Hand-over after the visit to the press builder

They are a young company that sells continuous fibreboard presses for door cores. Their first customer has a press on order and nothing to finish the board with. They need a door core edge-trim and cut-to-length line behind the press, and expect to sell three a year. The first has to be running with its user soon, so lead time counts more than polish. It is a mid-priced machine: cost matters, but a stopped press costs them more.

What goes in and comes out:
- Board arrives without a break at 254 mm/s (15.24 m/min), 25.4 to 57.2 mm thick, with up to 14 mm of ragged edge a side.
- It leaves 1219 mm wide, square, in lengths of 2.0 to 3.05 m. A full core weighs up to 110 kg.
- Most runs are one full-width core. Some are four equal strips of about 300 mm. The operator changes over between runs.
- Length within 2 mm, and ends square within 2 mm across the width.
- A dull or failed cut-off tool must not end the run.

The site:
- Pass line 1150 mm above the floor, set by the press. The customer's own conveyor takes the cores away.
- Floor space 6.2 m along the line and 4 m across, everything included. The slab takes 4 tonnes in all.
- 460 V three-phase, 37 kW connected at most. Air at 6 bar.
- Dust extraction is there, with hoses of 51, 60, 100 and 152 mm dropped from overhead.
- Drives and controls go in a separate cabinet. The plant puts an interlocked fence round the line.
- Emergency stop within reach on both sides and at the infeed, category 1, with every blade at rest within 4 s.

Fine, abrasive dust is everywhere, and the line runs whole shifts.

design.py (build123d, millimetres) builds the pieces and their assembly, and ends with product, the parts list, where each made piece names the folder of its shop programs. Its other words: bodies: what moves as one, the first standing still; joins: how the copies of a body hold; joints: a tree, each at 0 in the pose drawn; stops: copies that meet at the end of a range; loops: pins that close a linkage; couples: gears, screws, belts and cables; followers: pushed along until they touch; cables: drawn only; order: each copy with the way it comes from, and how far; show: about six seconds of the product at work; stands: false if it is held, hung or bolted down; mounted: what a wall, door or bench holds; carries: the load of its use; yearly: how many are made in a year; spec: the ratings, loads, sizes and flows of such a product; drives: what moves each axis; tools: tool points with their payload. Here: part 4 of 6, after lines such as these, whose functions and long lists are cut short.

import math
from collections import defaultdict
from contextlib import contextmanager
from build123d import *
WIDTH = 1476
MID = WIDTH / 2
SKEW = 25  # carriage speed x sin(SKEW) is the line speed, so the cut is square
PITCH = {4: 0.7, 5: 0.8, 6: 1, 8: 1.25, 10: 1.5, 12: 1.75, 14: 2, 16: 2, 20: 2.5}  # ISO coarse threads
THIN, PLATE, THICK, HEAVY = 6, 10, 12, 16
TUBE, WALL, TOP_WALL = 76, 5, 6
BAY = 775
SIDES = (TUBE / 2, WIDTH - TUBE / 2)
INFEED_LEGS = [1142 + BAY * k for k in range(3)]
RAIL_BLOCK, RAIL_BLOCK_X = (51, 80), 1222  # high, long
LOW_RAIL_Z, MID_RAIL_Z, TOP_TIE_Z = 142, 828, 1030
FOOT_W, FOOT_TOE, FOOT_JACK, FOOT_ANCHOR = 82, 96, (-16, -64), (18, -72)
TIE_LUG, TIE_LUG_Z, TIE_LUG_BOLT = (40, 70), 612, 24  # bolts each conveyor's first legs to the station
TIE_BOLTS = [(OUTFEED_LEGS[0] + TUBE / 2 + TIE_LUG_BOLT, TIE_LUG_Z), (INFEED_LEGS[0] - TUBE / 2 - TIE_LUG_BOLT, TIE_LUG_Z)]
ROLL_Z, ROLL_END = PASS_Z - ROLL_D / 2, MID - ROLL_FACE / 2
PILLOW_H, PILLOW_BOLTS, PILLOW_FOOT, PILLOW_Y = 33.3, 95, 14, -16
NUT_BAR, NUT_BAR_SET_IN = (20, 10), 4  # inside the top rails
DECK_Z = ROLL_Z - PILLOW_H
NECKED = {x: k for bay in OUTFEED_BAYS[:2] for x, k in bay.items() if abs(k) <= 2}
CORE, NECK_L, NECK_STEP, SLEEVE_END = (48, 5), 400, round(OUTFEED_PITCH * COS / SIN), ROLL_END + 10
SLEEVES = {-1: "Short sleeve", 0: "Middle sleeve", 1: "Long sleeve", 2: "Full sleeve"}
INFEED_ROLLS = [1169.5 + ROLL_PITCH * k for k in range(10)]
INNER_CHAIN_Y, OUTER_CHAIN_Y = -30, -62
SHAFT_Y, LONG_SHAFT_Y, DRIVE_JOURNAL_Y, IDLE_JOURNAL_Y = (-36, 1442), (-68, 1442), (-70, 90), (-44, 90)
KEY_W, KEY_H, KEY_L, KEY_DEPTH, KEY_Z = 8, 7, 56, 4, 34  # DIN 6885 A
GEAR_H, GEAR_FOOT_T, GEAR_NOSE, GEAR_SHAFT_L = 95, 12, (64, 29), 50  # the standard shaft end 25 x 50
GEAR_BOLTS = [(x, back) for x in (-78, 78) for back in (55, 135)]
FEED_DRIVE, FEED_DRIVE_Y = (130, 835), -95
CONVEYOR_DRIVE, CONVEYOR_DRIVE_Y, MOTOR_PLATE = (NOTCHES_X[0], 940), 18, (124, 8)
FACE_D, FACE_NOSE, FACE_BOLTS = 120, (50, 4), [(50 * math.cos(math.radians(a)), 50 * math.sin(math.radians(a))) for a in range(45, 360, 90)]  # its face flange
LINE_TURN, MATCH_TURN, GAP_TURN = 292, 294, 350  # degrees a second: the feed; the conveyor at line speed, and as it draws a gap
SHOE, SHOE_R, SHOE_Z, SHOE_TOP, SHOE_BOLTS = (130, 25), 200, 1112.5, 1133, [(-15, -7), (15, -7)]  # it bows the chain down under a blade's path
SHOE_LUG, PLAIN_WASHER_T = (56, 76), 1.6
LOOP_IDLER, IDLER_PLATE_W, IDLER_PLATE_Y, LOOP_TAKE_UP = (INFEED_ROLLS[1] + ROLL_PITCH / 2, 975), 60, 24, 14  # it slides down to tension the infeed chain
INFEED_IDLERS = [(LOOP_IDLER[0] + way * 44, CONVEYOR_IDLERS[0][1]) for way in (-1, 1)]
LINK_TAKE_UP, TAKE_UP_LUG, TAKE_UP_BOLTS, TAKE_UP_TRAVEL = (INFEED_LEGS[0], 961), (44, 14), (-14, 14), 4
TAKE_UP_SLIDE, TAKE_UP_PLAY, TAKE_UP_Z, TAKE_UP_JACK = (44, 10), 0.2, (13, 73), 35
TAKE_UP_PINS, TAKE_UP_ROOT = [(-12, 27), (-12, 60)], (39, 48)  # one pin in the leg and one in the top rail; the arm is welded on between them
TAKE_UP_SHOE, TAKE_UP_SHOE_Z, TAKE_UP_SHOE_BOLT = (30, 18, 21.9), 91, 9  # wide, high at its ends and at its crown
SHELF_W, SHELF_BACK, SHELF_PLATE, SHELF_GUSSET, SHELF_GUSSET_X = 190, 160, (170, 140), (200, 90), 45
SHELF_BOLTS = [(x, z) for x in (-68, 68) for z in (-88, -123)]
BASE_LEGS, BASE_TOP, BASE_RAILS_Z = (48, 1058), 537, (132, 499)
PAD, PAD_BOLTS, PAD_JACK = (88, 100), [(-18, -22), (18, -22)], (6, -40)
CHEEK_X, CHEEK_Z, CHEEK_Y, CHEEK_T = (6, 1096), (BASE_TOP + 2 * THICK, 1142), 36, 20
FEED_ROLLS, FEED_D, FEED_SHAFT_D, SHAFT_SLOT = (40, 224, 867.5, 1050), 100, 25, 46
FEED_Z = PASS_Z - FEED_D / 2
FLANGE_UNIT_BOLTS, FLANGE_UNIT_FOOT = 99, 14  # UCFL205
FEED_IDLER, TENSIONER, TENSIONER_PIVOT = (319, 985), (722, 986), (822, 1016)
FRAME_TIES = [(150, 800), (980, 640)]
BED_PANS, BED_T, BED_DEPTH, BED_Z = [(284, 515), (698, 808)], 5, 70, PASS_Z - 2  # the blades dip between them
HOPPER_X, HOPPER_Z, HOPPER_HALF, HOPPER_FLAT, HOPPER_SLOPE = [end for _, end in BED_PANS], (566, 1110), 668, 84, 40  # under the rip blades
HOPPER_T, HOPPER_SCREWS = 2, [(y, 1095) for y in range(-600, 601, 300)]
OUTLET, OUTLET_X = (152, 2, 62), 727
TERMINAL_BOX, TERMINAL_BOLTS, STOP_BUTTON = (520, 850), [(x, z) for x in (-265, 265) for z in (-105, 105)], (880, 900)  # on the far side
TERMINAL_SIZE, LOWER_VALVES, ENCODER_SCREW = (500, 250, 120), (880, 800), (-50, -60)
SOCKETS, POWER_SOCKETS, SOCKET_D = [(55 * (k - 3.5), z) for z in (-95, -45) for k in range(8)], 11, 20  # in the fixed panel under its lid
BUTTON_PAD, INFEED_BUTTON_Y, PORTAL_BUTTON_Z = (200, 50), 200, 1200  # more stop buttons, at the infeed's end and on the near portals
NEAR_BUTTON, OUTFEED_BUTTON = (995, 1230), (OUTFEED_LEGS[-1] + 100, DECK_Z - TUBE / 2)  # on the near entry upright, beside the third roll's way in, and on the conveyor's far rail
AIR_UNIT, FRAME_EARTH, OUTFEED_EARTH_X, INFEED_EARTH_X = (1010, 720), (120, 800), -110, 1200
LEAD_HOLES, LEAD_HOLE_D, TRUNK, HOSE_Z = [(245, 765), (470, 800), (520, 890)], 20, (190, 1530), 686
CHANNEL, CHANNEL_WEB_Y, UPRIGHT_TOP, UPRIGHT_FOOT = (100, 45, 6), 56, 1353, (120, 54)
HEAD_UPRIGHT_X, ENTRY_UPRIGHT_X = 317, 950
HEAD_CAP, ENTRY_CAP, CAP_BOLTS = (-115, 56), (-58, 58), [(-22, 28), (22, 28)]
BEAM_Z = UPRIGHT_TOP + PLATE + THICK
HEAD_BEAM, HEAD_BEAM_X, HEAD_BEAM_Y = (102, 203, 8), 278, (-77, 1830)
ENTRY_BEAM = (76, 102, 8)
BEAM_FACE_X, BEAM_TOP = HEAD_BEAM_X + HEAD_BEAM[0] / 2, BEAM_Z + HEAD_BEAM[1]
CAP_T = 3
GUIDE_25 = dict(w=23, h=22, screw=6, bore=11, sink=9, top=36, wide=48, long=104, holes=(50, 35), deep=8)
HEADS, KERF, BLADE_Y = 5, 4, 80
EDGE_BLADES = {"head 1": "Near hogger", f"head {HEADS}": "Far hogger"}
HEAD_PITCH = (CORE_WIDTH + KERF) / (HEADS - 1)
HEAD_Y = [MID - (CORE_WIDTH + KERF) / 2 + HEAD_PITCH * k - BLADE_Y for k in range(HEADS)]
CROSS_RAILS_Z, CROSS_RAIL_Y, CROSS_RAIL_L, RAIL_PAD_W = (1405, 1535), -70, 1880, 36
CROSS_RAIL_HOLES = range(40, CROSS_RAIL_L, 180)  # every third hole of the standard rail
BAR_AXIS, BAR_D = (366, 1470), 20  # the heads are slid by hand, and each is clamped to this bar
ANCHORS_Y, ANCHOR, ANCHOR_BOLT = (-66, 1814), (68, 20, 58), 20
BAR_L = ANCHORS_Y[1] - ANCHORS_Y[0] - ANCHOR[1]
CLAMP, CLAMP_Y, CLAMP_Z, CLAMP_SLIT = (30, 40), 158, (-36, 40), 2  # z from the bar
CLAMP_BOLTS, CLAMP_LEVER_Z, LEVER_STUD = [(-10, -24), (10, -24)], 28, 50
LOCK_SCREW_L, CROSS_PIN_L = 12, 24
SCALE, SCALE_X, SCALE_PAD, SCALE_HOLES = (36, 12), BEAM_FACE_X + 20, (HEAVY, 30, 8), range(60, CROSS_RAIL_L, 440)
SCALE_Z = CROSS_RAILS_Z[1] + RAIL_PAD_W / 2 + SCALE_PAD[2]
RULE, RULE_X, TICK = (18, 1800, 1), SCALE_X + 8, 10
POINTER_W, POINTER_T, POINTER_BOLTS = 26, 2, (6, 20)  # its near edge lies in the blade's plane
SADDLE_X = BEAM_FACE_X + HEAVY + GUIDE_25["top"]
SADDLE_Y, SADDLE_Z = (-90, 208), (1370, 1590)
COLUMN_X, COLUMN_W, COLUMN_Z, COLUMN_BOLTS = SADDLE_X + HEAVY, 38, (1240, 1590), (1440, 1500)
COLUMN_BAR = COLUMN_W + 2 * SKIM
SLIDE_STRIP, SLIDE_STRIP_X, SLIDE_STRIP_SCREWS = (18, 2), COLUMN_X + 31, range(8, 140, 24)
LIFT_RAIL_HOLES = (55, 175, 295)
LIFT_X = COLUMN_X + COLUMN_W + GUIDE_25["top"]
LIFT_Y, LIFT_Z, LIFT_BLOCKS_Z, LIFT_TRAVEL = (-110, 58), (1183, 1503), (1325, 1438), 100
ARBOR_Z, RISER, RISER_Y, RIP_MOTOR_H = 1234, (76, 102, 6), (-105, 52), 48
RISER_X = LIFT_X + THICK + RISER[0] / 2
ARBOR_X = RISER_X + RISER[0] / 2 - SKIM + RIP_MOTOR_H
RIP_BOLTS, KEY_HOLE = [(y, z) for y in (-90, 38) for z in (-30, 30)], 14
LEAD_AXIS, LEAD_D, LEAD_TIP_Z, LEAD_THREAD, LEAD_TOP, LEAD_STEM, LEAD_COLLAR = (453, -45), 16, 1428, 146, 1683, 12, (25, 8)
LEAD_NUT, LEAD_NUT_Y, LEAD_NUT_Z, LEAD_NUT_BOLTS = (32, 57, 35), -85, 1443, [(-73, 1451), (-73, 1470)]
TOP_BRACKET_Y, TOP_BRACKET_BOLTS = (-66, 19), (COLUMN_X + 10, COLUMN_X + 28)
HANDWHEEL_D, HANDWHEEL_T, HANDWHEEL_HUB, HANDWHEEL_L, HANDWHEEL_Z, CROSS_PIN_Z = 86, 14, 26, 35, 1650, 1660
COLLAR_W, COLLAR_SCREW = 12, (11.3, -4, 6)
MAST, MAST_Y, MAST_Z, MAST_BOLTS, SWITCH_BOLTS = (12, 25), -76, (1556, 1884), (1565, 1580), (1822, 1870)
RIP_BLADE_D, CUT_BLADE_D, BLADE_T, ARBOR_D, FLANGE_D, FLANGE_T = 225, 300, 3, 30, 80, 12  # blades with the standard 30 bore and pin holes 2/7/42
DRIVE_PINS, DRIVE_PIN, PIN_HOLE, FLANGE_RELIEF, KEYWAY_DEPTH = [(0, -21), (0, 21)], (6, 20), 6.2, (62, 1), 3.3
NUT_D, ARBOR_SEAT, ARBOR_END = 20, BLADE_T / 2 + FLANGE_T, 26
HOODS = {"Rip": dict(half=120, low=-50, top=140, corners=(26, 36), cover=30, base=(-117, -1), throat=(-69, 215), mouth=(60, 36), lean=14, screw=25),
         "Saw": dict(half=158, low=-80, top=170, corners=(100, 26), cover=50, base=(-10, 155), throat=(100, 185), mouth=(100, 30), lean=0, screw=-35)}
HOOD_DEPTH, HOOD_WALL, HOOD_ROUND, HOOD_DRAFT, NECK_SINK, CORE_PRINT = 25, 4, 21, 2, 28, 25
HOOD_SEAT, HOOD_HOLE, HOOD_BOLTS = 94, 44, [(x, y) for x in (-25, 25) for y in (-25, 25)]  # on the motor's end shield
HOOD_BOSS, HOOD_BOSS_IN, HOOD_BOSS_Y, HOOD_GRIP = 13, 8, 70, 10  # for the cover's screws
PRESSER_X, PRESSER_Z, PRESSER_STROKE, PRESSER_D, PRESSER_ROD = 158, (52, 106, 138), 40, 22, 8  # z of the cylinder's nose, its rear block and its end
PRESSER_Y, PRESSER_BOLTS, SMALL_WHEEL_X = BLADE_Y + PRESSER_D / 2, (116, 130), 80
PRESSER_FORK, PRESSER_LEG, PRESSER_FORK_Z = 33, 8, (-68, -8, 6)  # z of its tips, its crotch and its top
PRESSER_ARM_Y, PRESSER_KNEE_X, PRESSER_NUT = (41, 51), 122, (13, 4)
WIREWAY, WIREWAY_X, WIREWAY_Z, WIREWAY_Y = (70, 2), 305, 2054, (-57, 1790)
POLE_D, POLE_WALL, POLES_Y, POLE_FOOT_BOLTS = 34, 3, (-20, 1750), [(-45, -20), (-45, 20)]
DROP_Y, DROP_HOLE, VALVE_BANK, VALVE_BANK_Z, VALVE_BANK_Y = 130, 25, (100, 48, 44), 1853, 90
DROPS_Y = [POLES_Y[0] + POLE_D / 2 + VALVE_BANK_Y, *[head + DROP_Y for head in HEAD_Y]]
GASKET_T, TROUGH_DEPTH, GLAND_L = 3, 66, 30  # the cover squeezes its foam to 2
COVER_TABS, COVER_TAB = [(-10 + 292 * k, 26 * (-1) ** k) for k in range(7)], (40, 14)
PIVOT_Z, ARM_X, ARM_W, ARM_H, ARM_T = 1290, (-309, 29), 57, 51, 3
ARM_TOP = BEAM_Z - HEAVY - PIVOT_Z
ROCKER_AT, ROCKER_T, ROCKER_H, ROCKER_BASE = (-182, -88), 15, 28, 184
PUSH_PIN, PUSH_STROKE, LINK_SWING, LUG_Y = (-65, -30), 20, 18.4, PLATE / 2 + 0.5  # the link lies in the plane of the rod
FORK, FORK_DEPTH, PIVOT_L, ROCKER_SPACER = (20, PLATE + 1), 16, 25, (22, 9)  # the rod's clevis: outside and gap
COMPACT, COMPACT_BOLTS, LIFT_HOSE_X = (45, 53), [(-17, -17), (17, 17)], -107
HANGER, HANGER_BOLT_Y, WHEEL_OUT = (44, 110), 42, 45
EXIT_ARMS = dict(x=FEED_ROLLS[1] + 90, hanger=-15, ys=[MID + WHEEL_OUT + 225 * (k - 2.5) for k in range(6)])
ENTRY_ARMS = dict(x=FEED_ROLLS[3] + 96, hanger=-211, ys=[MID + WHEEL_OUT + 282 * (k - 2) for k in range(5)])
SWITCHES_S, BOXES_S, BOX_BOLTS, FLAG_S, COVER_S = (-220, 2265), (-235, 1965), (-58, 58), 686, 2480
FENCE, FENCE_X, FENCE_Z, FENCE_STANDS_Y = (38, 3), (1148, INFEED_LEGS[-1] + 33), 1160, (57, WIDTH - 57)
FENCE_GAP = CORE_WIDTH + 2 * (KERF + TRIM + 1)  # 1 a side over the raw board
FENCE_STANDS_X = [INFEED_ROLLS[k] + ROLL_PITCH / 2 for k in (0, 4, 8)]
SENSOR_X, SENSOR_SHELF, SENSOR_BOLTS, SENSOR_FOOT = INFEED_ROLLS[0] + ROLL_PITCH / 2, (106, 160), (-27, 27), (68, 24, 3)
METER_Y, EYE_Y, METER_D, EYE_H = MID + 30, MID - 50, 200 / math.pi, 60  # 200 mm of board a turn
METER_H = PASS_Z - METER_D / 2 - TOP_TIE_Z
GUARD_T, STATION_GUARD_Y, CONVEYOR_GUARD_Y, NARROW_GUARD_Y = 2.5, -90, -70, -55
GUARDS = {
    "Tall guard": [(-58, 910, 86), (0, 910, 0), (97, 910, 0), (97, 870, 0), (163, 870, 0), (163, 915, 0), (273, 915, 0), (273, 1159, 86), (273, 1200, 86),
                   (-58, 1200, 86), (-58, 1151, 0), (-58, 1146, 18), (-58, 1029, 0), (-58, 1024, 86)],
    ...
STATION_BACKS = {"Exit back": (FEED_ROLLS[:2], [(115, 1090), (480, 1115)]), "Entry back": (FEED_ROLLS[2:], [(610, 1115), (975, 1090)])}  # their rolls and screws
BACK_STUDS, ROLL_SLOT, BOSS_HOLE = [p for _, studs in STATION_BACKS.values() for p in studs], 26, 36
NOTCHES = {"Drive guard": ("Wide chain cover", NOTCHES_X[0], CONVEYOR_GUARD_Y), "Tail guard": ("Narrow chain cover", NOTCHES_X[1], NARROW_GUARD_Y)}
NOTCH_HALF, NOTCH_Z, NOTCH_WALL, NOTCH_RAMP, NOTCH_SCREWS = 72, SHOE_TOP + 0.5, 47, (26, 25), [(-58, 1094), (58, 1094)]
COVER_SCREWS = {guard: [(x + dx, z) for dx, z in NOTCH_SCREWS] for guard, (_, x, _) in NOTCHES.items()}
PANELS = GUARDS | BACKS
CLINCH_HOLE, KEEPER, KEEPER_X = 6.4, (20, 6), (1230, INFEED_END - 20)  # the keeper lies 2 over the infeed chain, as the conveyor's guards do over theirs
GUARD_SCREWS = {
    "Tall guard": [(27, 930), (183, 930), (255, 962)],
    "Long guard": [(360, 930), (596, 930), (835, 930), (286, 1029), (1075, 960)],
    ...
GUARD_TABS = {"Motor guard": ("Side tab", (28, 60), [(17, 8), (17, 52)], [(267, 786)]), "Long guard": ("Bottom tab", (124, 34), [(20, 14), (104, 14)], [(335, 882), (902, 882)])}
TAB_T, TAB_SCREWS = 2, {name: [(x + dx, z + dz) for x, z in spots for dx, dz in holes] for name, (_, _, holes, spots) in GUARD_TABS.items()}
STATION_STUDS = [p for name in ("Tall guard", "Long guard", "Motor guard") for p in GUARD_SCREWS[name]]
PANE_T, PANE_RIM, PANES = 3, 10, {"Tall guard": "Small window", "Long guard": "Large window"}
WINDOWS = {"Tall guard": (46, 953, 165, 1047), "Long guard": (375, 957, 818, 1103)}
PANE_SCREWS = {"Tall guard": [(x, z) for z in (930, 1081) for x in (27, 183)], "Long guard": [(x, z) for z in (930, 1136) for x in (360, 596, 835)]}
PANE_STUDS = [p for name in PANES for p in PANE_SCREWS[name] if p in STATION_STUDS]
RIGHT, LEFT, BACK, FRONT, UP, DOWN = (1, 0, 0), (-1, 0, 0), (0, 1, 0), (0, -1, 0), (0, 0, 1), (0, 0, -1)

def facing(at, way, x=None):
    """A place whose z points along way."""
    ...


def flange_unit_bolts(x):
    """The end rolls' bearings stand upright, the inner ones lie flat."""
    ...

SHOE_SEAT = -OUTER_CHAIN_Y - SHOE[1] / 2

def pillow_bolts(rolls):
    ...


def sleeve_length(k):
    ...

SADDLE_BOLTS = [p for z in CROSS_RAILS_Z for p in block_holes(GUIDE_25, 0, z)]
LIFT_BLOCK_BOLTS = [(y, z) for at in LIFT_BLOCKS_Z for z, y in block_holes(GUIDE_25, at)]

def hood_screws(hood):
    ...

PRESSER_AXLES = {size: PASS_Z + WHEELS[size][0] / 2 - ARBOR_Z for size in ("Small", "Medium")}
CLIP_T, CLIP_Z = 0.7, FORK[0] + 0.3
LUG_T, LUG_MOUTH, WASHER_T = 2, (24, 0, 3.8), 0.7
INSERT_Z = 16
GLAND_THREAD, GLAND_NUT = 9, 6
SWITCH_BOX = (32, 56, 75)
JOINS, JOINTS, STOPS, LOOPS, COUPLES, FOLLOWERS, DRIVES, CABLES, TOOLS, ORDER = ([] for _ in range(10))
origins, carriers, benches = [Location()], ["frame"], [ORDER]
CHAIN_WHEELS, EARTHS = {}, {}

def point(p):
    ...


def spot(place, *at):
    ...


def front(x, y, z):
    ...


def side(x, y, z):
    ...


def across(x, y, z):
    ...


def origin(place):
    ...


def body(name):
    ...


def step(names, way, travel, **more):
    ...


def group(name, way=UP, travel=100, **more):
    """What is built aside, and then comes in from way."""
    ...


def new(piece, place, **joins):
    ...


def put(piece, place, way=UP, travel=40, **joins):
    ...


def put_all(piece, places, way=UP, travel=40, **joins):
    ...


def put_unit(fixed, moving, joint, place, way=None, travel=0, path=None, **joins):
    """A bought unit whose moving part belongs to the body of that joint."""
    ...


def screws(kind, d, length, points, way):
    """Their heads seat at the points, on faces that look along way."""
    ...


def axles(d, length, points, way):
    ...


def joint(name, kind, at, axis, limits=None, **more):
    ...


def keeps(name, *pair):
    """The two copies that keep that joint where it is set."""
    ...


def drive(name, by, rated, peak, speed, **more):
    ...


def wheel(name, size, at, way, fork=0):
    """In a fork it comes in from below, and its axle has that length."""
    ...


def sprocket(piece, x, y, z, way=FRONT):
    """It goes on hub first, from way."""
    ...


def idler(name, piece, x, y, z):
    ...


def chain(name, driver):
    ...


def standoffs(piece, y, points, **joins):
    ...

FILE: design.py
def earth_lug(name, at, way, toward):
    """A bare face and a screw of its own for a frame's earth lead."""
    place = facing(at, way, toward)
    put("Earth lug", place, way)
    put("Toothed washer", place * Pos(0, 0, LUG_T), way)
    screws("Cap screw", 6, 12, [spot(place, 0, 0, LUG_T + WASHER_T)], way)
    EARTHS[name] = spot(place, *LUG_MOUTH)


def stop_button(place, way, **joins):
    put("Button pad", place, way, **joins)
    put("Stop button", place * Pos(0, 0, PLATE), way)
    screws("Button screw", 5, 12, [spot(place, x, 0, PLATE + 3) for x in BOX_BOLTS], way)


def leg_place(x, y, z):
    """On a leg's axis, with -y outward."""
    return Location((x, y, z), (0, 0, 180 * (y > MID)))


def trestle(xs, leg, rail, heights, ties):
    """Legs on pads, with rails between them on each side and ties across."""
    legs, rails = {}, {}
    for y in SIDES:
        for k, x in enumerate(xs):
            before = [put(rail, side(min(x, xs[k - 1]) + TUBE / 2, y, z), FRONT, 90, weld=legs[xs[k - 1], y]) for z in heights] if k else []
            rails.update({(k, y, z): name for z, name in zip(heights, before)})
            if y == SIDES[1]:
                for z in ties:
                    rails[x, z] = put("Cross tie", across(x, TUBE, z), UP, 40, weld=legs[x, SIDES[0]])
                    before.append(rails[x, z])
            legs[x, y] = put("Take-up leg" if (x, y) == (LINK_TAKE_UP[0], SIDES[0]) else leg, Pos(x, y, THICK), BACK, 90, weld=before)
            put("Foot pad", leg_place(x, y, 0), DOWN, weld=legs[x, y])
    return legs, rails


def jack_screws(xs):
    put_all("Lock nut", [leg_place(x, y, 0) * Pos(*FOOT_JACK, THICK) for x in xs for y in SIDES])
    screws("Hex bolt", 12, 45, [spot(leg_place(x, y, 0), *FOOT_JACK, 45) for x in xs for y in SIDES], UP)


def conveyor_stand(xs, name):
    legs, rails = trestle(xs, "Leg", "Bay rail", (LOW_RAIL_Z, MID_RAIL_Z), [LOW_RAIL_Z])
    z = DECK_Z - TUBE / 2
    tops = [put(f"{name} {kind} rail", side(min(xs) - TUBE / 2, y, z), weld=[legs[x, y] for x in xs]) for kind, y in zip(("drive", "top"), SIDES)]
    for y, rail in zip(SIDES, tops):
        put(f"{name} nut bar", side(min(xs) - TUBE / 2, y + PILLOW_Y, DECK_Z - TOP_WALL - NUT_BAR[1] / 2), LEFT, BAY * len(xs), weld=rail)
        put("Rail cap", facing((min(xs) - TUBE / 2, y, z), LEFT), LEFT, weld=rail)
        put("Rail cap", side(max(xs) + TUBE / 2, y, z), RIGHT, weld=rail)
    ties = put_all("Cross tie", [across(x, TUBE, TOP_TIE_Z) for x in xs], UP, 100, weld=tops)
    way = math.copysign(1, xs[0] - xs[1])
    for y, face in zip(SIDES, (CHEEK_Y - PLATE, WIDTH - CHEEK_Y)):
        put("Tie lug", facing((xs[0] + way * TUBE / 2, face, TIE_LUG_Z), BACK, (way, 0, 0)), (way, 0, 0), weld=legs[xs[0], y])
    return legs, rails, tops, ties


def tie_screws(at):
    for y, way in ((CHEEK_Y - PLATE, FRONT), (WIDTH - CHEEK_Y + PLATE, BACK)):
        screws("Cap screw", 8, 25, [(at[0], y, at[1])], way)


def roll_ends(x, z):
    """A roll's axis at the two sides of the line, pointing inward, and the way out there."""
    return (across(x, 0, z), FRONT), (front(x, WIDTH, z), BACK)


def roll_sleeves(x, core):
    for k, (end, way) in zip((NECKED[x], -NECKED[x]), roll_ends(x, ROLL_Z)):
        if k in SLEEVES:
            inner = SLEEVE_END + CAP_T + sleeve_length(k)
            ring = put("Sleeve ring", end * Pos(0, 0, inner), way, inner + 50, weld=core)
            sleeve = put(SLEEVES[k], end * Pos(0, 0, SLEEVE_END + CAP_T), way, inner + 50, weld=ring)
            put("Sleeve ring", end * Pos(0, 0, SLEEVE_END), way, SLEEVE_END + 50, weld=[core, sleeve])

def conveyor_roll(name, x, long=False):
    with group(name):
        with body(joint(name, "hinge", (x, MID, ROLL_Z), FRONT)):
            shaft = put("Long roll shaft", across(x, LONG_SHAFT_Y[0], ROLL_Z)) if long else put("Roll shaft", across(x, SHAFT_Y[0], ROLL_Z))
            end, barrel = ("Core disc", "Roll core") if x in NECKED else ("Roll disc", "Roll tube")
            disc = put(end, across(x, ROLL_END, ROLL_Z), FRONT, 180, weld=shaft)
            tube = put(barrel, across(x, ROLL_END + THIN, ROLL_Z), BACK, WIDTH, weld=disc)
            put(end, front(x, WIDTH - ROLL_END, ROLL_Z), BACK, 80, weld=[shaft, tube])
            if x in NECKED:
                roll_sleeves(x, tube)
        for y, way in zip(SIDES, (FRONT, BACK)):
            put_unit("Pillow housing", "Pillow insert", name, across(x, y + PILLOW_Y, ROLL_Z), way, 120, clamp=shaft)
        with body(name):
            for y in (INNER_CHAIN_Y, OUTER_CHAIN_Y)[:1 + long]:
                sprocket("Roll sprocket", x, y, ROLL_Z)
    screws("Flange bolt", 10, 30, [(bolt, y + PILLOW_Y, DECK_Z + PILLOW_FOOT) for y in SIDES for bolt in pillow_bolts([x])], UP)


def feed_roll(name, x):
    path = {FEED_ROLLS[0]: [[-150, 0, 0]], FEED_ROLLS[3]: [[150, 0, 0]]}.get(x, [[0, 0, 130], [-130, 0, 0], [0, 0, 250]])
    with body(joint(name, "hinge", (x, MID, FEED_Z), FRONT)), group(name, None, path=path):
        tube, journals = put("Feed roll tube", across(x, ROLL_END, FEED_Z)), []
        for piece, (start, _), (end, way) in zip(("Drive journal", "Idle journal"), (DRIVE_JOURNAL_Y, IDLE_JOURNAL_Y), roll_ends(x, FEED_Z)):
            with group(f"{name} {piece.lower()}", way, 130):
                journals.append(put(piece, end * Pos(0, 0, start)))
                put("Feed roll disc", end * Pos(0, 0, ROLL_END - HEAVY), way, 180, weld=[journals[-1], tube])
        put("Roll cover", across(x, ROLL_END, FEED_Z), BACK, WIDTH, glue=tube)
    for shaft, y, way in zip(journals, (CHEEK_Y, WIDTH - CHEEK_Y), (FRONT, BACK)):
        seat = facing((x, y, FEED_Z), way, UP if x in FEED_ROLLS[::3] else RIGHT)
        names = [new("Flange housing", seat)]
        with body(name):
            step(names + [new("Flange insert", seat * Pos(0, 0, INSERT_Z), clamp=shaft)], way, 120)
        screws("Flange bolt", 14, 30, [(bx, y + way[1] * FLANGE_UNIT_FOOT, bz) for bx, bz in flange_unit_bolts(x)], way)
    return journals[1]


def feed_drive():
    """1.1 kW at 1750 rpm through 36:1 gives 205 N m at 48.6 rpm: 255 mm/s."""
    x, z = FEED_DRIVE
    joint("feed", "hinge", (x, FEED_DRIVE_Y, z), FRONT)
    with group("feed drive", None, path=[[0, 0, 130], [0, -150, 0]]):
        unit = [new("Gearmotor case", across(x, FEED_DRIVE_Y, z))]
        with body("feed"):
            unit.append(new("Gearmotor shaft", facing((x, FEED_DRIVE_Y, z), BACK)))
            step(unit, None, 0)
            sprocket("Feed sprocket", x, INNER_CHAIN_Y, z, BACK)
    screws("Cap screw", 8, 25, [(x + dx, FEED_DRIVE_Y - back, z - GEAR_H + GEAR_FOOT_T) for dx, back in GEAR_BOLTS], UP)
    drive("feed", unit, 205, 310, LINE_TURN)


def conveyor_drive():
    """0.37 kW at 1750 rpm through 30:1 gives 58 N m at 58 rpm: 1.7 kN in a chain that breaks at 18, and up to 303 mm/s to draw a cut core away."""
    (x, z), y = CONVEYOR_DRIVE, CONVEYOR_DRIVE_Y
    name = joint("conveyor", "hinge", (x, y, z), FRONT)
    unit = [new("Conveyor motor", front(x, y, z))]
    with body(name):
        unit.append(new("Conveyor motor shaft", facing((x, y, z), FRONT, LEFT)))
    step(unit, BACK, 150)
    screws("Cap screw", 8, 20, [(x + dx, y - MOTOR_PLATE[1], z + dz) for dx, dz in FACE_BOLTS], FRONT)
    with body(name):
        sprocket("Drive sprocket", x, INNER_CHAIN_Y, z)
    drive(name, unit, 58, 87, GAP_TURN)


def put_panel(name, y, way=FRONT, travel=100, **joins):
    """y is its outer face."""
    x, z, _ = PANELS[name][0]
    return put(name, front(x, y + GUARD_T, z), way, travel, **joins)


def lay_guard(name, y):
    x, z, _ = GUARDS[name][0]
    way_in = {"way": None, "path": [[0, 0, 45], [0, -140, 0]]} if name == "Tall guard" else {"way": FRONT, "travel": 140}  # its tongue drops into the motor guard's slot
    with group(name.lower(), **way_in):
        panel = put_panel(name, y)
        if name in WINDOWS:
            put(PANES[name], front(x, y + GUARD_T + PANE_T, z), BACK, 130)
            upper = [p for p in PANE_SCREWS[name] if p not in PANE_STUDS]
            screws("Button screw", 5, 12, [(px, y, pz) for px, pz in upper], FRONT)
            put_all("Nut M5", [across(px, y + GUARD_T + PANE_T, pz) for px, pz in upper], BACK, 10)
        if name in NOTCHES:
            cover = put(NOTCHES[name][0], Pos(NOTCHES[name][1], 0, NOTCH_Z), BACK, 100)
            put_all("Clinch nut", [across(px, y + 2 * GUARD_T, pz) for px, pz in COVER_SCREWS[name]], BACK, 10, press=cover)
            screws("Button screw", 5, 8, [(px, y, pz) for px, pz in COVER_SCREWS[name]], FRONT)
        if name in GUARD_TABS:
            tab, _, _, spots = GUARD_TABS[name]
            put_all(tab, [front(tx, CHEEK_Y, tz) for tx, tz in spots], BACK, weld=panel)
        if name == "Infeed guard":
            put("Chain keeper", side(KEEPER_X[0], INNER_CHAIN_Y, GUARDS[name][-1][1] - GUARD_T - KEEPER[1] / 2), BACK, weld=panel)
            put_panel("Loop guard", y, DOWN, weld=panel)
    screws("Button screw", 5, 12, [(px, y, pz) for px, pz in GUARD_SCREWS[name]], FRONT)
    if name in GUARD_TABS:
        screws("Button screw", 5, 12, [(tx, CHEEK_Y - TAB_T, tz) for tx, tz in TAB_SCREWS[name]], FRONT)


def outward(x, z, high):
    """The near and far places of a piece on the station's uprights, its y outward from their webs."""
    return facing((x, CHANNEL_WEB_Y, z + high), DOWN), Pos(x, WIDTH - CHANNEL_WEB_Y, z)


def lay_station():
    with group("station base"):
        legs, _ = trestle(BASE_LEGS, "Base leg", "Base rail", BASE_RAILS_Z, BASE_RAILS_Z)
        pads = {(x, y): leg_place(x, y, BASE_TOP) for x, y in legs}
        for corner, place in pads.items():
            put("Base pad", place, weld=legs[corner])
        jack_screws(BASE_LEGS)
    with group("station frame"):
        near = put("Drive side plate", front(CHEEK_X[0], CHEEK_Y + CHEEK_T, CHEEK_Z[0]))
        members = put_all("Frame tie", [across(x, CHEEK_Y + CHEEK_T, z) for x, z in FRAME_TIES], BACK, weld=near)
        members += [put(piece, facing((x, CHEEK_Y + CHEEK_T, BED_Z), DOWN, BACK), BACK, weld=near) for piece, (x, _) in zip(("Exit bed", "Entry bed"), BED_PANS)]
        far = put("Far side plate", front(CHEEK_X[0], WIDTH - CHEEK_Y, CHEEK_Z[0]), BACK, weld=members)
        for (_, y), place in pads.items():
            put("Frame pad", place * Pos(0, 0, THICK), DOWN, weld=far if y > MID else near)
        for x, cap in ((HEAD_UPRIGHT_X, "Head upright cap"), (ENTRY_UPRIGHT_X, "Entry upright cap")):
            for k, below in enumerate((near, far)):
                for piece, z0, z1 in (("Upright foot", CHEEK_Z[1], CHEEK_Z[1] + THICK), ("Upright", CHEEK_Z[1] + THICK, UPRIGHT_TOP), (cap, UPRIGHT_TOP, UPRIGHT_TOP + PLATE)):
                    below = put(piece, outward(x, z0, z1 - z0)[k], weld=below)
        standoffs("Feed idler boss", CHEEK_Y, [FEED_IDLER], weld=near)
        stop_button(front(NEAR_BUTTON[0], CHANNEL_WEB_Y - CHANNEL[1], NEAR_BUTTON[1]), FRONT, weld="Upright-3")
        standoffs("Station standoff", CHEEK_Y, [p for p in STATION_STUDS if p not in PANE_STUDS])
        standoffs("Window standoff", CHEEK_Y, PANE_STUDS)
        standoffs("Back standoff", CHEEK_Y, BACK_STUDS)
        put("Cable bush", across(LEAD_HOLES[0][0], CHEEK_Y + CHEEK_T, LEAD_HOLES[0][1]), BACK, press=near)
        put_all("Cable bush", [front(x, WIDTH - CHEEK_Y - CHEEK_T, z) for x, z in LEAD_HOLES[1:]], FRONT, press=far)
        with group("hopper", DOWN, 600):
            floor = put("Hopper floor", Pos(OUTLET_X, MID, HOPPER_Z[0]))
            put("Hopper outlet", facing((OUTLET_X, MID, HOPPER_Z[0]), DOWN), DOWN, weld=floor)
            for x, way in zip(HOPPER_X, (LEFT, RIGHT)):
                put("Hopper side", side(x, MID, HOPPER_Z[0]), way, weld=floor)
        screws("Button screw", 5, 12, [(x + HOPPER_T, MID + y, z) for x in HOPPER_X for y, z in HOPPER_SCREWS], RIGHT)
    screws("Hex bolt", 12, 25, [spot(place, x, y, 2 * THICK) for place in pads.values() for x, y in PAD_BOLTS], UP)
    screws("Set screw", 10, 40, [spot(place, *PAD_JACK, THICK + 40) for place in pads.values()], UP)
    x, top = FEED_DRIVE[0], FEED_DRIVE[1] - GEAR_H
    with group("motor shelf", FRONT):
        back = put("Shelf plate", front(x, CHEEK_Y, top))
        shelf = put("Feed shelf", facing((x, FEED_DRIVE_Y, top), DOWN), FRONT, weld=back)
        put_all("Shelf gusset", [facing((x + way * SHELF_GUSSET_X - THIN / 2, CHEEK_Y - PLATE, top - THICK), RIGHT, FRONT) for way in (-1, 1)], DOWN, 140, weld=[back, shelf])
    screws("Hex bolt", 10, 25, [(x + dx, CHEEK_Y - PLATE, top + dz) for dx, dz in SHELF_BOLTS], FRONT)
    shafts = [feed_roll(f"feed roll {k + 1}", roll) for k, roll in enumerate(FEED_ROLLS)]
    for name in STATION_BACKS:
        put_panel(name, -GUARD_T, FRONT, 140)
    screws("Button screw", 5, 12, [(x, -GUARD_T, z) for x, z in BACK_STUDS], FRONT)
    for k, (x, outer) in enumerate(zip(FEED_ROLLS, (None, "Feed sprocket", "Feed sprocket", "Drive sprocket")), 1):
        with body(f"feed roll {k}"):
            put("Key", facing((x - FEED_SHAFT_D / 2 + KEY_DEPTH, DRIVE_JOURNAL_Y[0] + KEY_Z, FEED_Z), LEFT), LEFT, 20)
            sprocket("Feed sprocket", x, INNER_CHAIN_Y, FEED_Z)
            if outer:
                sprocket(outer, x, OUTER_CHAIN_Y, FEED_Z)
    lay_guard("Motor guard", STATION_GUARD_Y)
    feed_drive()
    px, pz = TENSIONER_PIVOT
    put("Tensioner", facing((px, CHEEK_Y, pz), FRONT, (TENSIONER[0] - px, 0, TENSIONER[1] - pz)), FRONT, 140)
    screws("Hex bolt", 10, 35, [(px, CHEEK_Y + CHEEK_T, pz)], BACK)
    for name, (x, z) in (("feed idler", FEED_IDLER), ("feed tensioner", TENSIONER)):
        idler(name, "Feed idler", x, OUTER_CHAIN_Y, z)
    chain("Motor chain", FEED_DRIVE)
    chain("Long chain", (FEED_ROLLS[1], FEED_Z))
    chain("Entry chain", (FEED_ROLLS[2], FEED_Z))
    y = WIDTH - CHEEK_Y
    put_unit("Encoder case", "Encoder rotor", "feed roll 3", across(FEED_ROLLS[2], y, FEED_Z), BACK, 100, clamp=shafts[2])
    screws("Button screw", 5, 12, [(FEED_ROLLS[2] + ENCODER_SCREW[0], y + 2, FEED_Z + ENCODER_SCREW[1])], BACK)
    put("Terminal box", across(TERMINAL_BOX[0], y, TERMINAL_BOX[1]), BACK)
    screws("Cap screw", 6, 16, [(TERMINAL_BOX[0] + x, y + 3, TERMINAL_BOX[1] + z) for x, z in TERMINAL_BOLTS], BACK)
    for piece, row in (("Supply connector", SOCKETS[:POWER_SOCKETS]), ("Signal connector", SOCKETS[POWER_SOCKETS:])):
        put_all(piece, [across(TERMINAL_BOX[0] + x, y + TERMINAL_SIZE[2], TERMINAL_BOX[1] + z) for x, z in row], BACK, 15)
    for piece, (x, z) in (("Stop button", STOP_BUTTON), ("Valve bank", LOWER_VALVES), ("Air unit", AIR_UNIT)):
        put(piece, across(x, y, z), BACK)
        screws("Button screw", 5, 12, [(x + bolt, y + 3, z) for bolt in BOX_BOLTS], BACK)
    earth_lug("station", (FRAME_EARTH[0], y, FRAME_EARTH[1]), BACK, RIGHT)


def lay_hold_downs(name, arms):
    """From the far side to the near one."""
    for k, y in reversed(list(enumerate(arms["ys"], 1))):
        unit = f"{name} {k}"
        with origin(Pos(arms["x"], y, PIVOT_Z)):
            with group(unit, DOWN, 60):
                arm = put("Hold-down arm", facing((0, 0, ARM_TOP), DOWN))
                put("Arm hanger", Pos(arms["hanger"], 0, ARM_TOP), weld=arm)
                put("Pivot lug", front(0, LUG_Y + PLATE, 0), DOWN, 60, weld=arm)
                pin = (PUSH_PIN[0], 0, PUSH_PIN[1])
                ram = joint(unit, "slide", pin, UP, [0, PUSH_STROKE])
                cylinder = put_unit("Compact cylinder", "Compact rod", ram, Pos(PUSH_PIN[0], 0, ARM_TOP - ARM_T), DOWN, 60)
                drive(ram, cylinder, 415, 480, 17)
                screws("Cap screw", 6, 12, [(PUSH_PIN[0] + dx, dy, ARM_TOP) for dx, dy in COMPACT_BOLTS], UP)
                link = joint(unit + " link", "hinge", (0, LUG_Y, 0), BACK)
                LOOPS.append({"between": [link, ram], "type": "slot", "at": point(pin), "axis": BACK, "along": RIGHT})
                face = LUG_Y - 0.5 - PLATE
                with body(link), group(link, DOWN, 60):
                    plate = put("Trailing link", front(0, LUG_Y - 0.5, 0))
                    put("Pivot bush", front(0, LUG_Y - 0.2, 0), FRONT, press=plate)
                axles(12, PIVOT_L, [(0, LUG_Y, 0)], FRONT)
                with body(ram), origin(facing(pin, BACK, UP) * Pos(0, 0, -FORK[0] / 2)):
                    put("Fork pin", Location(), DOWN)
                    put("E-clip", Pos(0, 0, CLIP_Z), LEFT, 20)
                (x, z), inside = ROCKER_AT, face - 0.3 - ROCKER_SPACER[1]
                with body(link):  # the rocker is free on its pin, and the board levels it; its range is what the lifted link asks of it
                    put("Rocker spacer", front(x, face, z), FRONT, 20)
                    with body(joint(unit + " rocker", "hinge", (x, face, z), BACK, [-LINK_SWING - 10, 0], after={ram: PUSH_STROKE}, holds_by="load")), group(unit + " rocker", FRONT, 40):
                        put("Rocker", front(x, inside, z))
                        for end, way in (("a", -1), ("b", 1)):
                            wheel(f"{unit} wheel {end}", "Large", (x + way * ROCKER_BASE / 2, inside - ROCKER_T, z), FRONT)
                    axles(12, PIVOT_L, [(x, face, z)], FRONT)
            screws("Cap screw", 8, 25, [(arms["hanger"], way * HANGER_BOLT_Y, ARM_TOP) for way in (-1, 1)], DOWN)


def spindle(name, kind, blade, place, torque, rpm):
    """An arbor motor with its hood and blade."""
    hood, turned_round = HOODS[kind], Rot(0, 180, 0)
    with origin(place):
        joint(name, "hinge", (0, 0, 0), DOWN)
        drive(name, put_unit(kind + " motor", kind + " arbor", name, Location()), torque, 2 * torque, 6 * rpm)
        put(kind + " hood", turned_round, UP, 90)
        screws("Button screw", 6, 16, [(x, y, HOOD_WALL - HOOD_DEPTH) for x, y in HOOD_BOLTS], UP)
        with body(name):
            with group(name + " flange", UP, 50):
                flange = put("Blade flange", facing((0, 0, -BLADE_T / 2), DOWN))
                put_all("Drive pin", [Pos(x, y, 2 - ARBOR_SEAT) for x, y in DRIVE_PINS], press=flange)
            TOOLS.append({"on": put(blade, Location(), UP, 50), "at": point((0, 0, 0)), "payload_kg": 0})
            put("Outer flange", Pos(0, 0, BLADE_T / 2))
            put("Arbor nut", Pos(0, 0, ARBOR_SEAT))
        put(kind + " hood cover", turned_round)
        screws("Cap screw", 5, hood["cover"] + HOOD_GRIP, [spot(turned_round, x, y, -hood["cover"]) for x, y in hood_screws(hood)], UP)


def lay_presser(name):
    """The medium wheel runs straight under the rod, and presses with 100 N just before the blade. The small one only meets a strip that lifts beside the cut."""
    x, y, axle = PRESSER_X, PRESSER_Y, PRESSER_AXLES["Medium"]
    presser = joint(name + " presser", "slide", (x, y, 0), UP, [0, PRESSER_STROKE])
    with group(presser, RIGHT, 150):
        drive(presser, put_unit("Presser cylinder", "Presser rod", presser, Pos(x, y, 0)), 137, 170, 50)
        with body(presser):
            put("Presser nut", Pos(x, y, PRESSER_FORK_Z[2]), DOWN)
            with group(presser + " fork", DOWN, 40):
                fork = put("Presser fork", side(x - HEAVY / 2, y, 0))
                put("Presser arm", Pos(0, 0, PRESSER_FORK_Z[0]), LEFT, weld=fork)
            wheel(name + " small wheel", "Small", (SMALL_WHEEL_X, PRESSER_ARM_Y[0], PRESSER_AXLES["Small"]), FRONT)
            wheel(name + " medium wheel", "Medium", (x, y + PRESSER_FORK / 2 - PRESSER_LEG, axle), FRONT, fork=PRESSER_FORK - PRESSER_LEG)
    screws("Cap screw", 4, 30, [(x, y + PRESSER_D / 2, z) for z in PRESSER_BOLTS], BACK)


def head_range(k):
    """From all saddles closed up at the near anchor to all closed up at the far one."""
    gap = HEAD_PITCH - (SADDLE_Y[1] - SADDLE_Y[0])
    return [ANCHORS_Y[0] + ANCHOR[1] / 2 - HEAD_Y[0] - SADDLE_Y[0] - gap * k, ANCHORS_Y[1] - ANCHOR[1] / 2 - HEAD_Y[-1] - SADDLE_Y[1] + gap * (HEADS - 1 - k)]


def lay_saddle(name):
    rail_x = COLUMN_X + COLUMN_W
    depth = joint(name + " depth", "slide", (LIFT_X, 0, LIFT_BLOCKS_Z[0]), UP, [0, LIFT_TRAVEL])
    with group(name + " saddle", RIGHT):
        put("Saddle", side(SADDLE_X, 0, ARBOR_Z))
        put("Pointer", Pos(SADDLE_X + HEAVY / 2, BLADE_Y, SADDLE_Z[1]))
        screws("Button screw", 4, 10, [(SADDLE_X + HEAVY / 2, BLADE_Y + bolt, SADDLE_Z[1] + POINTER_T) for bolt in POINTER_BOLTS], UP)
        put("Head column", Pos(COLUMN_X + COLUMN_W / 2, 0, COLUMN_Z[0]), RIGHT)
        screws("Cap screw", 10, 30, [(SADDLE_X, 0, z) for z in COLUMN_BOLTS], LEFT)
        put("Slide strip", front(SLIDE_STRIP_X, -COLUMN_BAR / 2, COLUMN_Z[0]), FRONT)
        screws("Button screw", 4, 10, [(SLIDE_STRIP_X, -COLUMN_BAR / 2 - SLIDE_STRIP[1], COLUMN_Z[0] + z) for z in SLIDE_STRIP_SCREWS], FRONT)
        put("Lift rail", facing((rail_x, 0, COLUMN_Z[0]), UP, FRONT), RIGHT)
        screws("Cap screw", 6, 25, [(rail_x + GUIDE_25["h"] - GUIDE_25["sink"], 0, COLUMN_Z[0] + z) for z in LIFT_RAIL_HOLES], RIGHT)
        with body(depth):
            for z in LIFT_BLOCKS_Z:
                put("Guide block", facing((rail_x, 0, z), UP, FRONT), UP, 330)
        put("Switch mast", Pos(SADDLE_X - MAST[0] / 2, MAST_Y, MAST_Z[0]), LEFT)
        screws("Cap screw", 6, 25, [(COLUMN_X, MAST_Y, z) for z in MAST_BOLTS], RIGHT)
        put("Switch box", Pos(SADDLE_X - MAST[0], MAST_Y, MAST_Z[1] - SWITCH_BOX[2]), LEFT)
        screws("Cap screw", 4, 20, [(SADDLE_X, MAST_Y, z) for z in SWITCH_BOLTS], RIGHT)
    screws("Cap screw", 6, 22, [(COLUMN_X, *p) for p in SADDLE_BOLTS], RIGHT)
    screws("Cap screw", 8, 30, [(COLUMN_X, CLAMP_Y + dy, BAR_AXIS[1] + dz) for dy, dz in CLAMP_BOLTS], RIGHT)
    put("Clamp lever", facing((COLUMN_X, CLAMP_Y, BAR_AXIS[1] + CLAMP_LEVER_Z), RIGHT, FRONT), RIGHT, LEVER_STUD + 2)


def lay_head(name):
    (x, y), plate_x, depth = LEAD_AXIS, LIFT_X + THICK, name + " depth"
    with body(depth):
        with group(name + " slide", RIGHT):
            spindle(name + " spindle", "Rip", EDGE_BLADES.get(name, "Rip blade"), across(ARBOR_X, BLADE_Y, ARBOR_Z), 6.7, 6000)
            with origin(Pos(ARBOR_X, 0, ARBOR_Z)):
                lay_presser(name)
            with group(name + " lift plate", LEFT):
                plate = put("Lift plate", side(LIFT_X, 0, ARBOR_Z))
                put("Motor riser", across(RISER_X, 0, ARBOR_Z), RIGHT, weld=plate)
            put_all("Cap screw M8x16", [facing((plate_x + RISER[0] - RISER[2], by, ARBOR_Z + bz), LEFT) for by, bz in RIP_BOLTS], LEFT, 110)
            nut = put("Lead nut", Pos(LIFT_X - LEAD_NUT[0] / 2, LEAD_NUT_Y + LEAD_NUT[1] / 2, LEAD_NUT_Z), LEFT)
            screws("Cap screw", 6, 25, [(plate_x, *p) for p in LEAD_NUT_BOLTS], RIGHT)
        screws("Cap screw", 6, 18, [(plate_x, *p) for p in LIFT_BLOCK_BOLTS], RIGHT)
    bracket = put("Top bracket", Pos(x, y, COLUMN_Z[1]))
    screws("Cap screw", 6, 25, [(bolt, 0, COLUMN_Z[1] + THICK) for bolt in TOP_BRACKET_BOLTS], UP)
    put("Flanged bush", Pos(x, y, COLUMN_Z[1] + THICK), press=bracket)
    with body(joint(name + " handwheel", "hinge", (x, y, HANDWHEEL_Z), DOWN)):
        collars = put_all("Shaft collar", [Pos(x, y, z - COLLAR_W) for z in (LEAD_NUT_Z, COLUMN_Z[1])], FRONT, 80)
        screw = put("Lead screw", Pos(x, y, LEAD_TIP_Z), UP, 190, clamp=collars)
        pinches = [new("Cap screw M4x12", front(*spot(Pos(x, y, z - COLLAR_W), *COLLAR_SCREW))) for z in (LEAD_NUT_Z, COLUMN_Z[1])]
        step(pinches, None, 0, path=[[0, -85, 0], [400, 0, 0]])
        hand = put("Handwheel", Pos(x, y, HANDWHEEL_Z))
        put("Cross pin", facing((x, y - CROSS_PIN_L / 2, CROSS_PIN_Z), BACK), FRONT, press=[hand, screw])
        COUPLES.append({"follows": carriers[-1], "drive": depth, "ratio": 360 / PITCH[LEAD_D], "between": [screw, nut]})
    with body(depth):
        keeps(name + " handwheel", put("Lock screw", facing((x - LEAD_D / 2 - LOCK_SCREW_L, y, LEAD_NUT_Z + LEAD_NUT[2] / 2), LEFT), LEFT, 15), screw)
    STOPS.extend({"joint": depth, "at": end, "between": [nut, collar]} for end, collar in zip((0, LIFT_TRAVEL), collars))


def beam_screws(x):
    for way in (-1, 1):
        places = [facing((x + dx, MID + way * (MID - CHANNEL_WEB_Y + out), UPRIGHT_TOP), DOWN) for dx, out in CAP_BOLTS]
        step([new("Cap screw M10x20", place) for place in places], None, 0, path=[[0, 0, -25], [0, 150 * way, 0]])


def lay_head_beam():
    z, rail_x = BEAM_Z + HEAD_BEAM[1] / 2, BEAM_FACE_X + HEAVY
    x, axis_z = BAR_AXIS
    with group("head beam", UP, 300):
        beam = put("Head beam", across(HEAD_BEAM_X, HEAD_BEAM_Y[0], z))
        for y, way in zip(HEAD_BEAM_Y, (FRONT, BACK)):
            put("Head beam cap", facing((HEAD_BEAM_X, y, z), way), way, weld=beam)
        put_all("Head beam foot", outward(HEAD_UPRIGHT_X, BEAM_Z - THICK, THICK), DOWN, weld=beam)
        pads = put_all("Rail pad", [facing((BEAM_FACE_X + HEAVY / 2, CROSS_RAIL_Y, at), BACK, UP) for at in CROSS_RAILS_Z], RIGHT, weld=beam)
        put_all("Scale pad", [Pos(BEAM_FACE_X + HEAVY / 2, CROSS_RAIL_Y + y, SCALE_Z - SCALE_PAD[2]) for y in SCALE_HOLES], weld=pads[1])
        put_all("Cross rail", [facing((rail_x, CROSS_RAIL_Y, at), BACK, UP) for at in CROSS_RAILS_Z], RIGHT)
        screws("Cap screw", 6, 25, [(rail_x + GUIDE_25["h"] - GUIDE_25["sink"], CROSS_RAIL_Y + y, at) for at in CROSS_RAILS_Z for y in CROSS_RAIL_HOLES], RIGHT)
        heads = [f"head {k + 1}" for k in range(HEADS)]
        for k, (head, y) in enumerate(zip(heads, HEAD_Y)):
            clear = {f"{other} depth": LIFT_TRAVEL for other in heads} | {other: head_range(j)[j > k] for j, other in enumerate(heads) if j != k}
            with body(joint(head, "slide", (SADDLE_X, y, axis_z), BACK, head_range(k), after=clear)):
                put_all("Guide block", [facing((rail_x, y, at), BACK, UP) for at in CROSS_RAILS_Z], BACK, CROSS_RAIL_L - y)
        with group("clamp bar", RIGHT):
            bar = put("Clamp bar", across(x, ANCHORS_Y[0] + ANCHOR[1] / 2, axis_z))
            for head, y in zip(heads, HEAD_Y):
                with body(head):
                    keeps(head, put("Clamp block", Pos(x, y + CLAMP_Y, axis_z), BACK, BAR_L - y), bar)
            for y, way in zip(ANCHORS_Y, (FRONT, BACK)):
                put("Screw anchor", side(BEAM_FACE_X, y, axis_z), way, 60)
                screws("Cap screw", 10, 35, [(x, y + way[1] * ANCHOR[1] / 2, axis_z)], way)
        screws("Cap screw", 8, 80, [(BEAM_FACE_X + ANCHOR[0], y, axis_z + k * ANCHOR_BOLT) for y in ANCHORS_Y for k in (-1, 1)], RIGHT)
        scale = put("Scale bar", across(SCALE_X, CROSS_RAIL_Y, SCALE_Z + SCALE[1] / 2))
        screws("Cap screw", 5, 18, [(BEAM_FACE_X + HEAVY / 2, CROSS_RAIL_Y + y, SCALE_Z + SCALE[1]) for y in SCALE_HOLES], UP)
        put("Rule", Pos(RULE_X, 0, SCALE_Z + SCALE[1]), glue=scale)
        lay_hold_downs("exit hold-down", EXIT_ARMS)
        for lay in (lay_saddle, lay_head):
            for head, y in reversed(list(zip(heads, HEAD_Y))):
                with origin(Pos(0, y, 0)), body(head):
                    lay(head)
    beam_screws(HEAD_UPRIGHT_X)
    with group("wireway"):
        (size, wall), web = WIREWAY, WIREWAY_X - WIREWAY[0] / 2
        way = put("Wireway", side(web, 0, WIREWAY_Z))
        put_all("Cover tab", [side(web + TROUGH_DEPTH - PLATE, y, WIREWAY_Z + up) for y, up in COVER_TABS], RIGHT, weld=way)
        for cap, end, y, out in zip(("Wireway cap", "Wireway inlet cap"), WIREWAY_Y, POLES_Y, (FRONT, BACK)):
            put(cap, facing((WIREWAY_X, end, WIREWAY_Z), out), out, weld=way)
            pole = put("Pole", Pos(WIREWAY_X, y, BEAM_TOP + PLATE), DOWN, weld=way)
            put("Pole foot", Pos(WIREWAY_X, y, BEAM_TOP), DOWN, weld=pole)
        x, y = WIREWAY_X - THIN / 2, POLES_Y[0] + POLE_D / 2
        put("Valve bracket", side(x, y, VALVE_BANK_Z), BACK, weld="Pole-1")
        put("Entry plate", across(WIREWAY_X, WIREWAY_Y[1] + wall, WIREWAY_Z), BACK, 15, press="Wireway inlet cap-1")
        seats = [facing((WIREWAY_X, drop, WIREWAY_Z - size / 2), DOWN) for drop in DROPS_Y]
        put_all("Gland nut", [seat * Pos(0, 0, -wall - GLAND_NUT) for seat in seats], RIGHT, 60)
        put_all("Cable gland", seats, DOWN, 15)
        with group("wireway cover", RIGHT):
            cover = put("Wireway cover", side(web + size - wall, 0, WIREWAY_Z))
            put("Wireway gasket", side(web + size - wall - GASKET_T, 0, WIREWAY_Z), LEFT, glue=cover)
        screws("Button screw", 5, 12, [(web + size, at, WIREWAY_Z + up) for at, up in COVER_TABS], RIGHT)
        put("Valve bank", facing((x, y + VALVE_BANK_Y, VALVE_BANK_Z), LEFT), LEFT)
        screws("Button screw", 5, 12, [(x - 3, y + VALVE_BANK_Y + dy, VALVE_BANK_Z) for dy in BOX_BOLTS], LEFT)
    screws("Cap screw", 8, 20, [(WIREWAY_X + dx, y + dy, BEAM_TOP + PLATE) for y in POLES_Y for dx, dy in POLE_FOOT_BOLTS], UP)


def lay_entry_beam():
    z = BEAM_Z + ENTRY_BEAM[1] / 2
    with group("entry beam", UP, 300):
        beam = put("Entry beam", across(ENTRY_UPRIGHT_X, 0, z))
        for y, way in ((0, FRONT), (WIDTH, BACK)):
            put("Entry beam cap", facing((ENTRY_UPRIGHT_X, y, z), way), way, weld=beam)
        put_all("Entry beam foot", outward(ENTRY_UPRIGHT_X, BEAM_Z - THICK, THICK), DOWN, weld=beam)
        lay_hold_downs("entry hold-down", ENTRY_ARMS)
    beam_screws(ENTRY_UPRIGHT_X)


def guard_studs(name):
    """A shallow guard's standoffs are nutted to the sheet behind it, between the two runs of the chain."""
    standoffs("Short standoff", -GUARD_T, GUARD_SCREWS[name])
    put_all("Nut M6", [across(x, 0, z) for x, z in GUARD_SCREWS[name]], BACK, 10)

def lay_take_up():
    """The jack screw lifts the slide until its shoe draws the link chain taut; a nut locks the screw."""
    tip, turn = (0, -HEAVY / 2, TAKE_UP_Z[0]), 360 * TAKE_UP_TRAVEL / PITCH[6]
    with origin(Pos(LINK_TAKE_UP[0], 0, LINK_TAKE_UP[1])):
        with group("take-up lug", FRONT):
            lug = put("Take-up lug", front(0, 0, 0))
            with body(joint("take-up screw", "screw", tip, UP, [-turn, 0], pitch=PITCH[6])):
                keeps("take-up screw", put("Nut M6", facing((*tip[:2], -TAKE_UP_LUG[1] / 2), DOWN), DOWN), lug)
                jack, = screws("Cap screw", 6, TAKE_UP_JACK, [(*tip[:2], tip[2] - TAKE_UP_JACK)], DOWN)
        screws("Cap screw", 5, 25, [(x, -HEAVY, 0) for x in TAKE_UP_BOLTS], FRONT)
        with body(joint("take-up", "slide", tip, UP, [-TAKE_UP_TRAVEL, 0])), group("take-up", FRONT, 120):
            slide = put("Take-up slide", front(0, -TAKE_UP_PLAY, 0))
            put("Take-up arm", facing((PLATE / 2, 0, 0), LEFT, FRONT), FRONT, weld=slide)
            put("Take-up shoe", front(0, -SHOE_SEAT, TAKE_UP_SHOE_Z), FRONT)
            screws("Cap screw", 5, 35, [(0, -SHOE_SEAT - SHOE[1], TAKE_UP_SHOE_Z + TAKE_UP_SHOE_BOLT)], FRONT)
        put_all("Take-up washer", [front(x, PLAIN_WASHER_T - THICK, z) for x, z in TAKE_UP_PINS], FRONT, 10)
        axles(8, THICK, [(x, 0, z) for x, z in TAKE_UP_PINS], FRONT)
    FOLLOWERS.append({"joint": "take-up", "between": [slide, jack], "toward": -1})


def lay_infeed():
    x, z = LOOP_IDLER
    with group("infeed stand", RIGHT):
        _, rails, tops, ties = conveyor_stand(INFEED_LEGS, "Infeed")
        put("Rail block", side(RAIL_BLOCK_X, SIDES[0], LOW_RAIL_Z - (TUBE + RAIL_BLOCK[0]) / 2), FRONT, 90, weld=rails[1, SIDES[0], LOW_RAIL_Z])
        put("Sensor shelf", Pos(SENSOR_X, MID, TOP_TIE_Z - PLATE), RIGHT, weld=ties[0])
        for y, rail in zip(FENCE_STANDS_Y, tops):
            put_all("Fence stand", [Pos(at, y, DECK_Z) for at in FENCE_STANDS_X], weld=rail)
        put("Idler plate", front(x, IDLER_PLATE_Y + PLATE, z), FRONT, weld=[rails[1, SIDES[0], MID_RAIL_Z], tops[0]])
        standoffs("Conveyor idler boss", 0, INFEED_IDLERS, weld=tops[0])
        put_panel("Infeed back", -GUARD_T, weld=tops[0])
        stop_button(side(INFEED_LEGS[-1] + TUBE / 2, INFEED_BUTTON_Y, TOP_TIE_Z), RIGHT, weld=ties[-1])
        meter = joint("measuring wheel", "hinge", (SENSOR_X, METER_Y, TOP_TIE_Z + METER_H), FRONT)
        put_unit("Meter stand", "Meter wheel", meter, Pos(SENSOR_X, METER_Y, TOP_TIE_Z), UP, 60)
        put("Photo-eye", Pos(SENSOR_X, EYE_Y, TOP_TIE_Z))
        screws("Button screw", 5, 12, [(SENSOR_X + at, y, TOP_TIE_Z + SENSOR_FOOT[2]) for y in (METER_Y, EYE_Y) for at in SENSOR_BOLTS], UP)
        put("Loop idler boss", front(x, IDLER_PLATE_Y, z), FRONT)
        screws("Hex bolt", 12, 25, [(x, IDLER_PLATE_Y + PLATE, z)], BACK)
        earth_lug("infeed", (INFEED_EARTH_X, WIDTH, DECK_Z - TUBE / 2), BACK, LEFT)
        jack_screws(INFEED_LEGS)
    tie_screws(TIE_BOLTS[1])
    lay_take_up()
    for k, (x, z) in enumerate([*INFEED_IDLERS, LOOP_IDLER], 1):
        idler(f"infeed idler {k}", "Conveyor idler", x, INNER_CHAIN_Y, z)
    for k, x in enumerate(INFEED_ROLLS):
        conveyor_roll(f"infeed roll {k + 1}", x, long=k == 0)
    chain("Link chain", (FEED_ROLLS[3], FEED_Z))
    chain("Infeed chain", (INFEED_ROLLS[0], ROLL_Z))
    guard_studs("Infeed guard")
    for end, y, way in zip(("near", "far"), FENCE_STANDS_Y, (-1, 1)):
        face = MID + way * FENCE_GAP / 2 + CAP_T * (end == "far")
        with group(end + " fence", None, path=[[0, 0, 66], [200, 0, 0], [0, 0, 100]]):
            fence = put("Fence", side(FENCE_X[0], face + way * FENCE[0] / 2, FENCE_Z + FENCE[0] / 2))
            put_all("Fence tab", [leg_place(x, y, FENCE_Z - THIN) for x in FENCE_STANDS_X], DOWN, weld=fence)
            if end == "far":
                put("Fence apron", front(FENCE_X[0], face, ROLL_Z), FRONT, weld=fence)
    screws("Cap screw", 6, 18, [(x, y, FENCE_Z) for x in FENCE_STANDS_X for y in FENCE_STANDS_Y], UP)


def post_places(x):
    """A bridge's two legs, each with -y outward."""
    return Pos(x, 0, 0), Location((x + BAY, WIDTH, 0), (0, 0, 180))


def gantry_place(x):
    return Location((x, 0, 0), (0, 0, -SKEW))
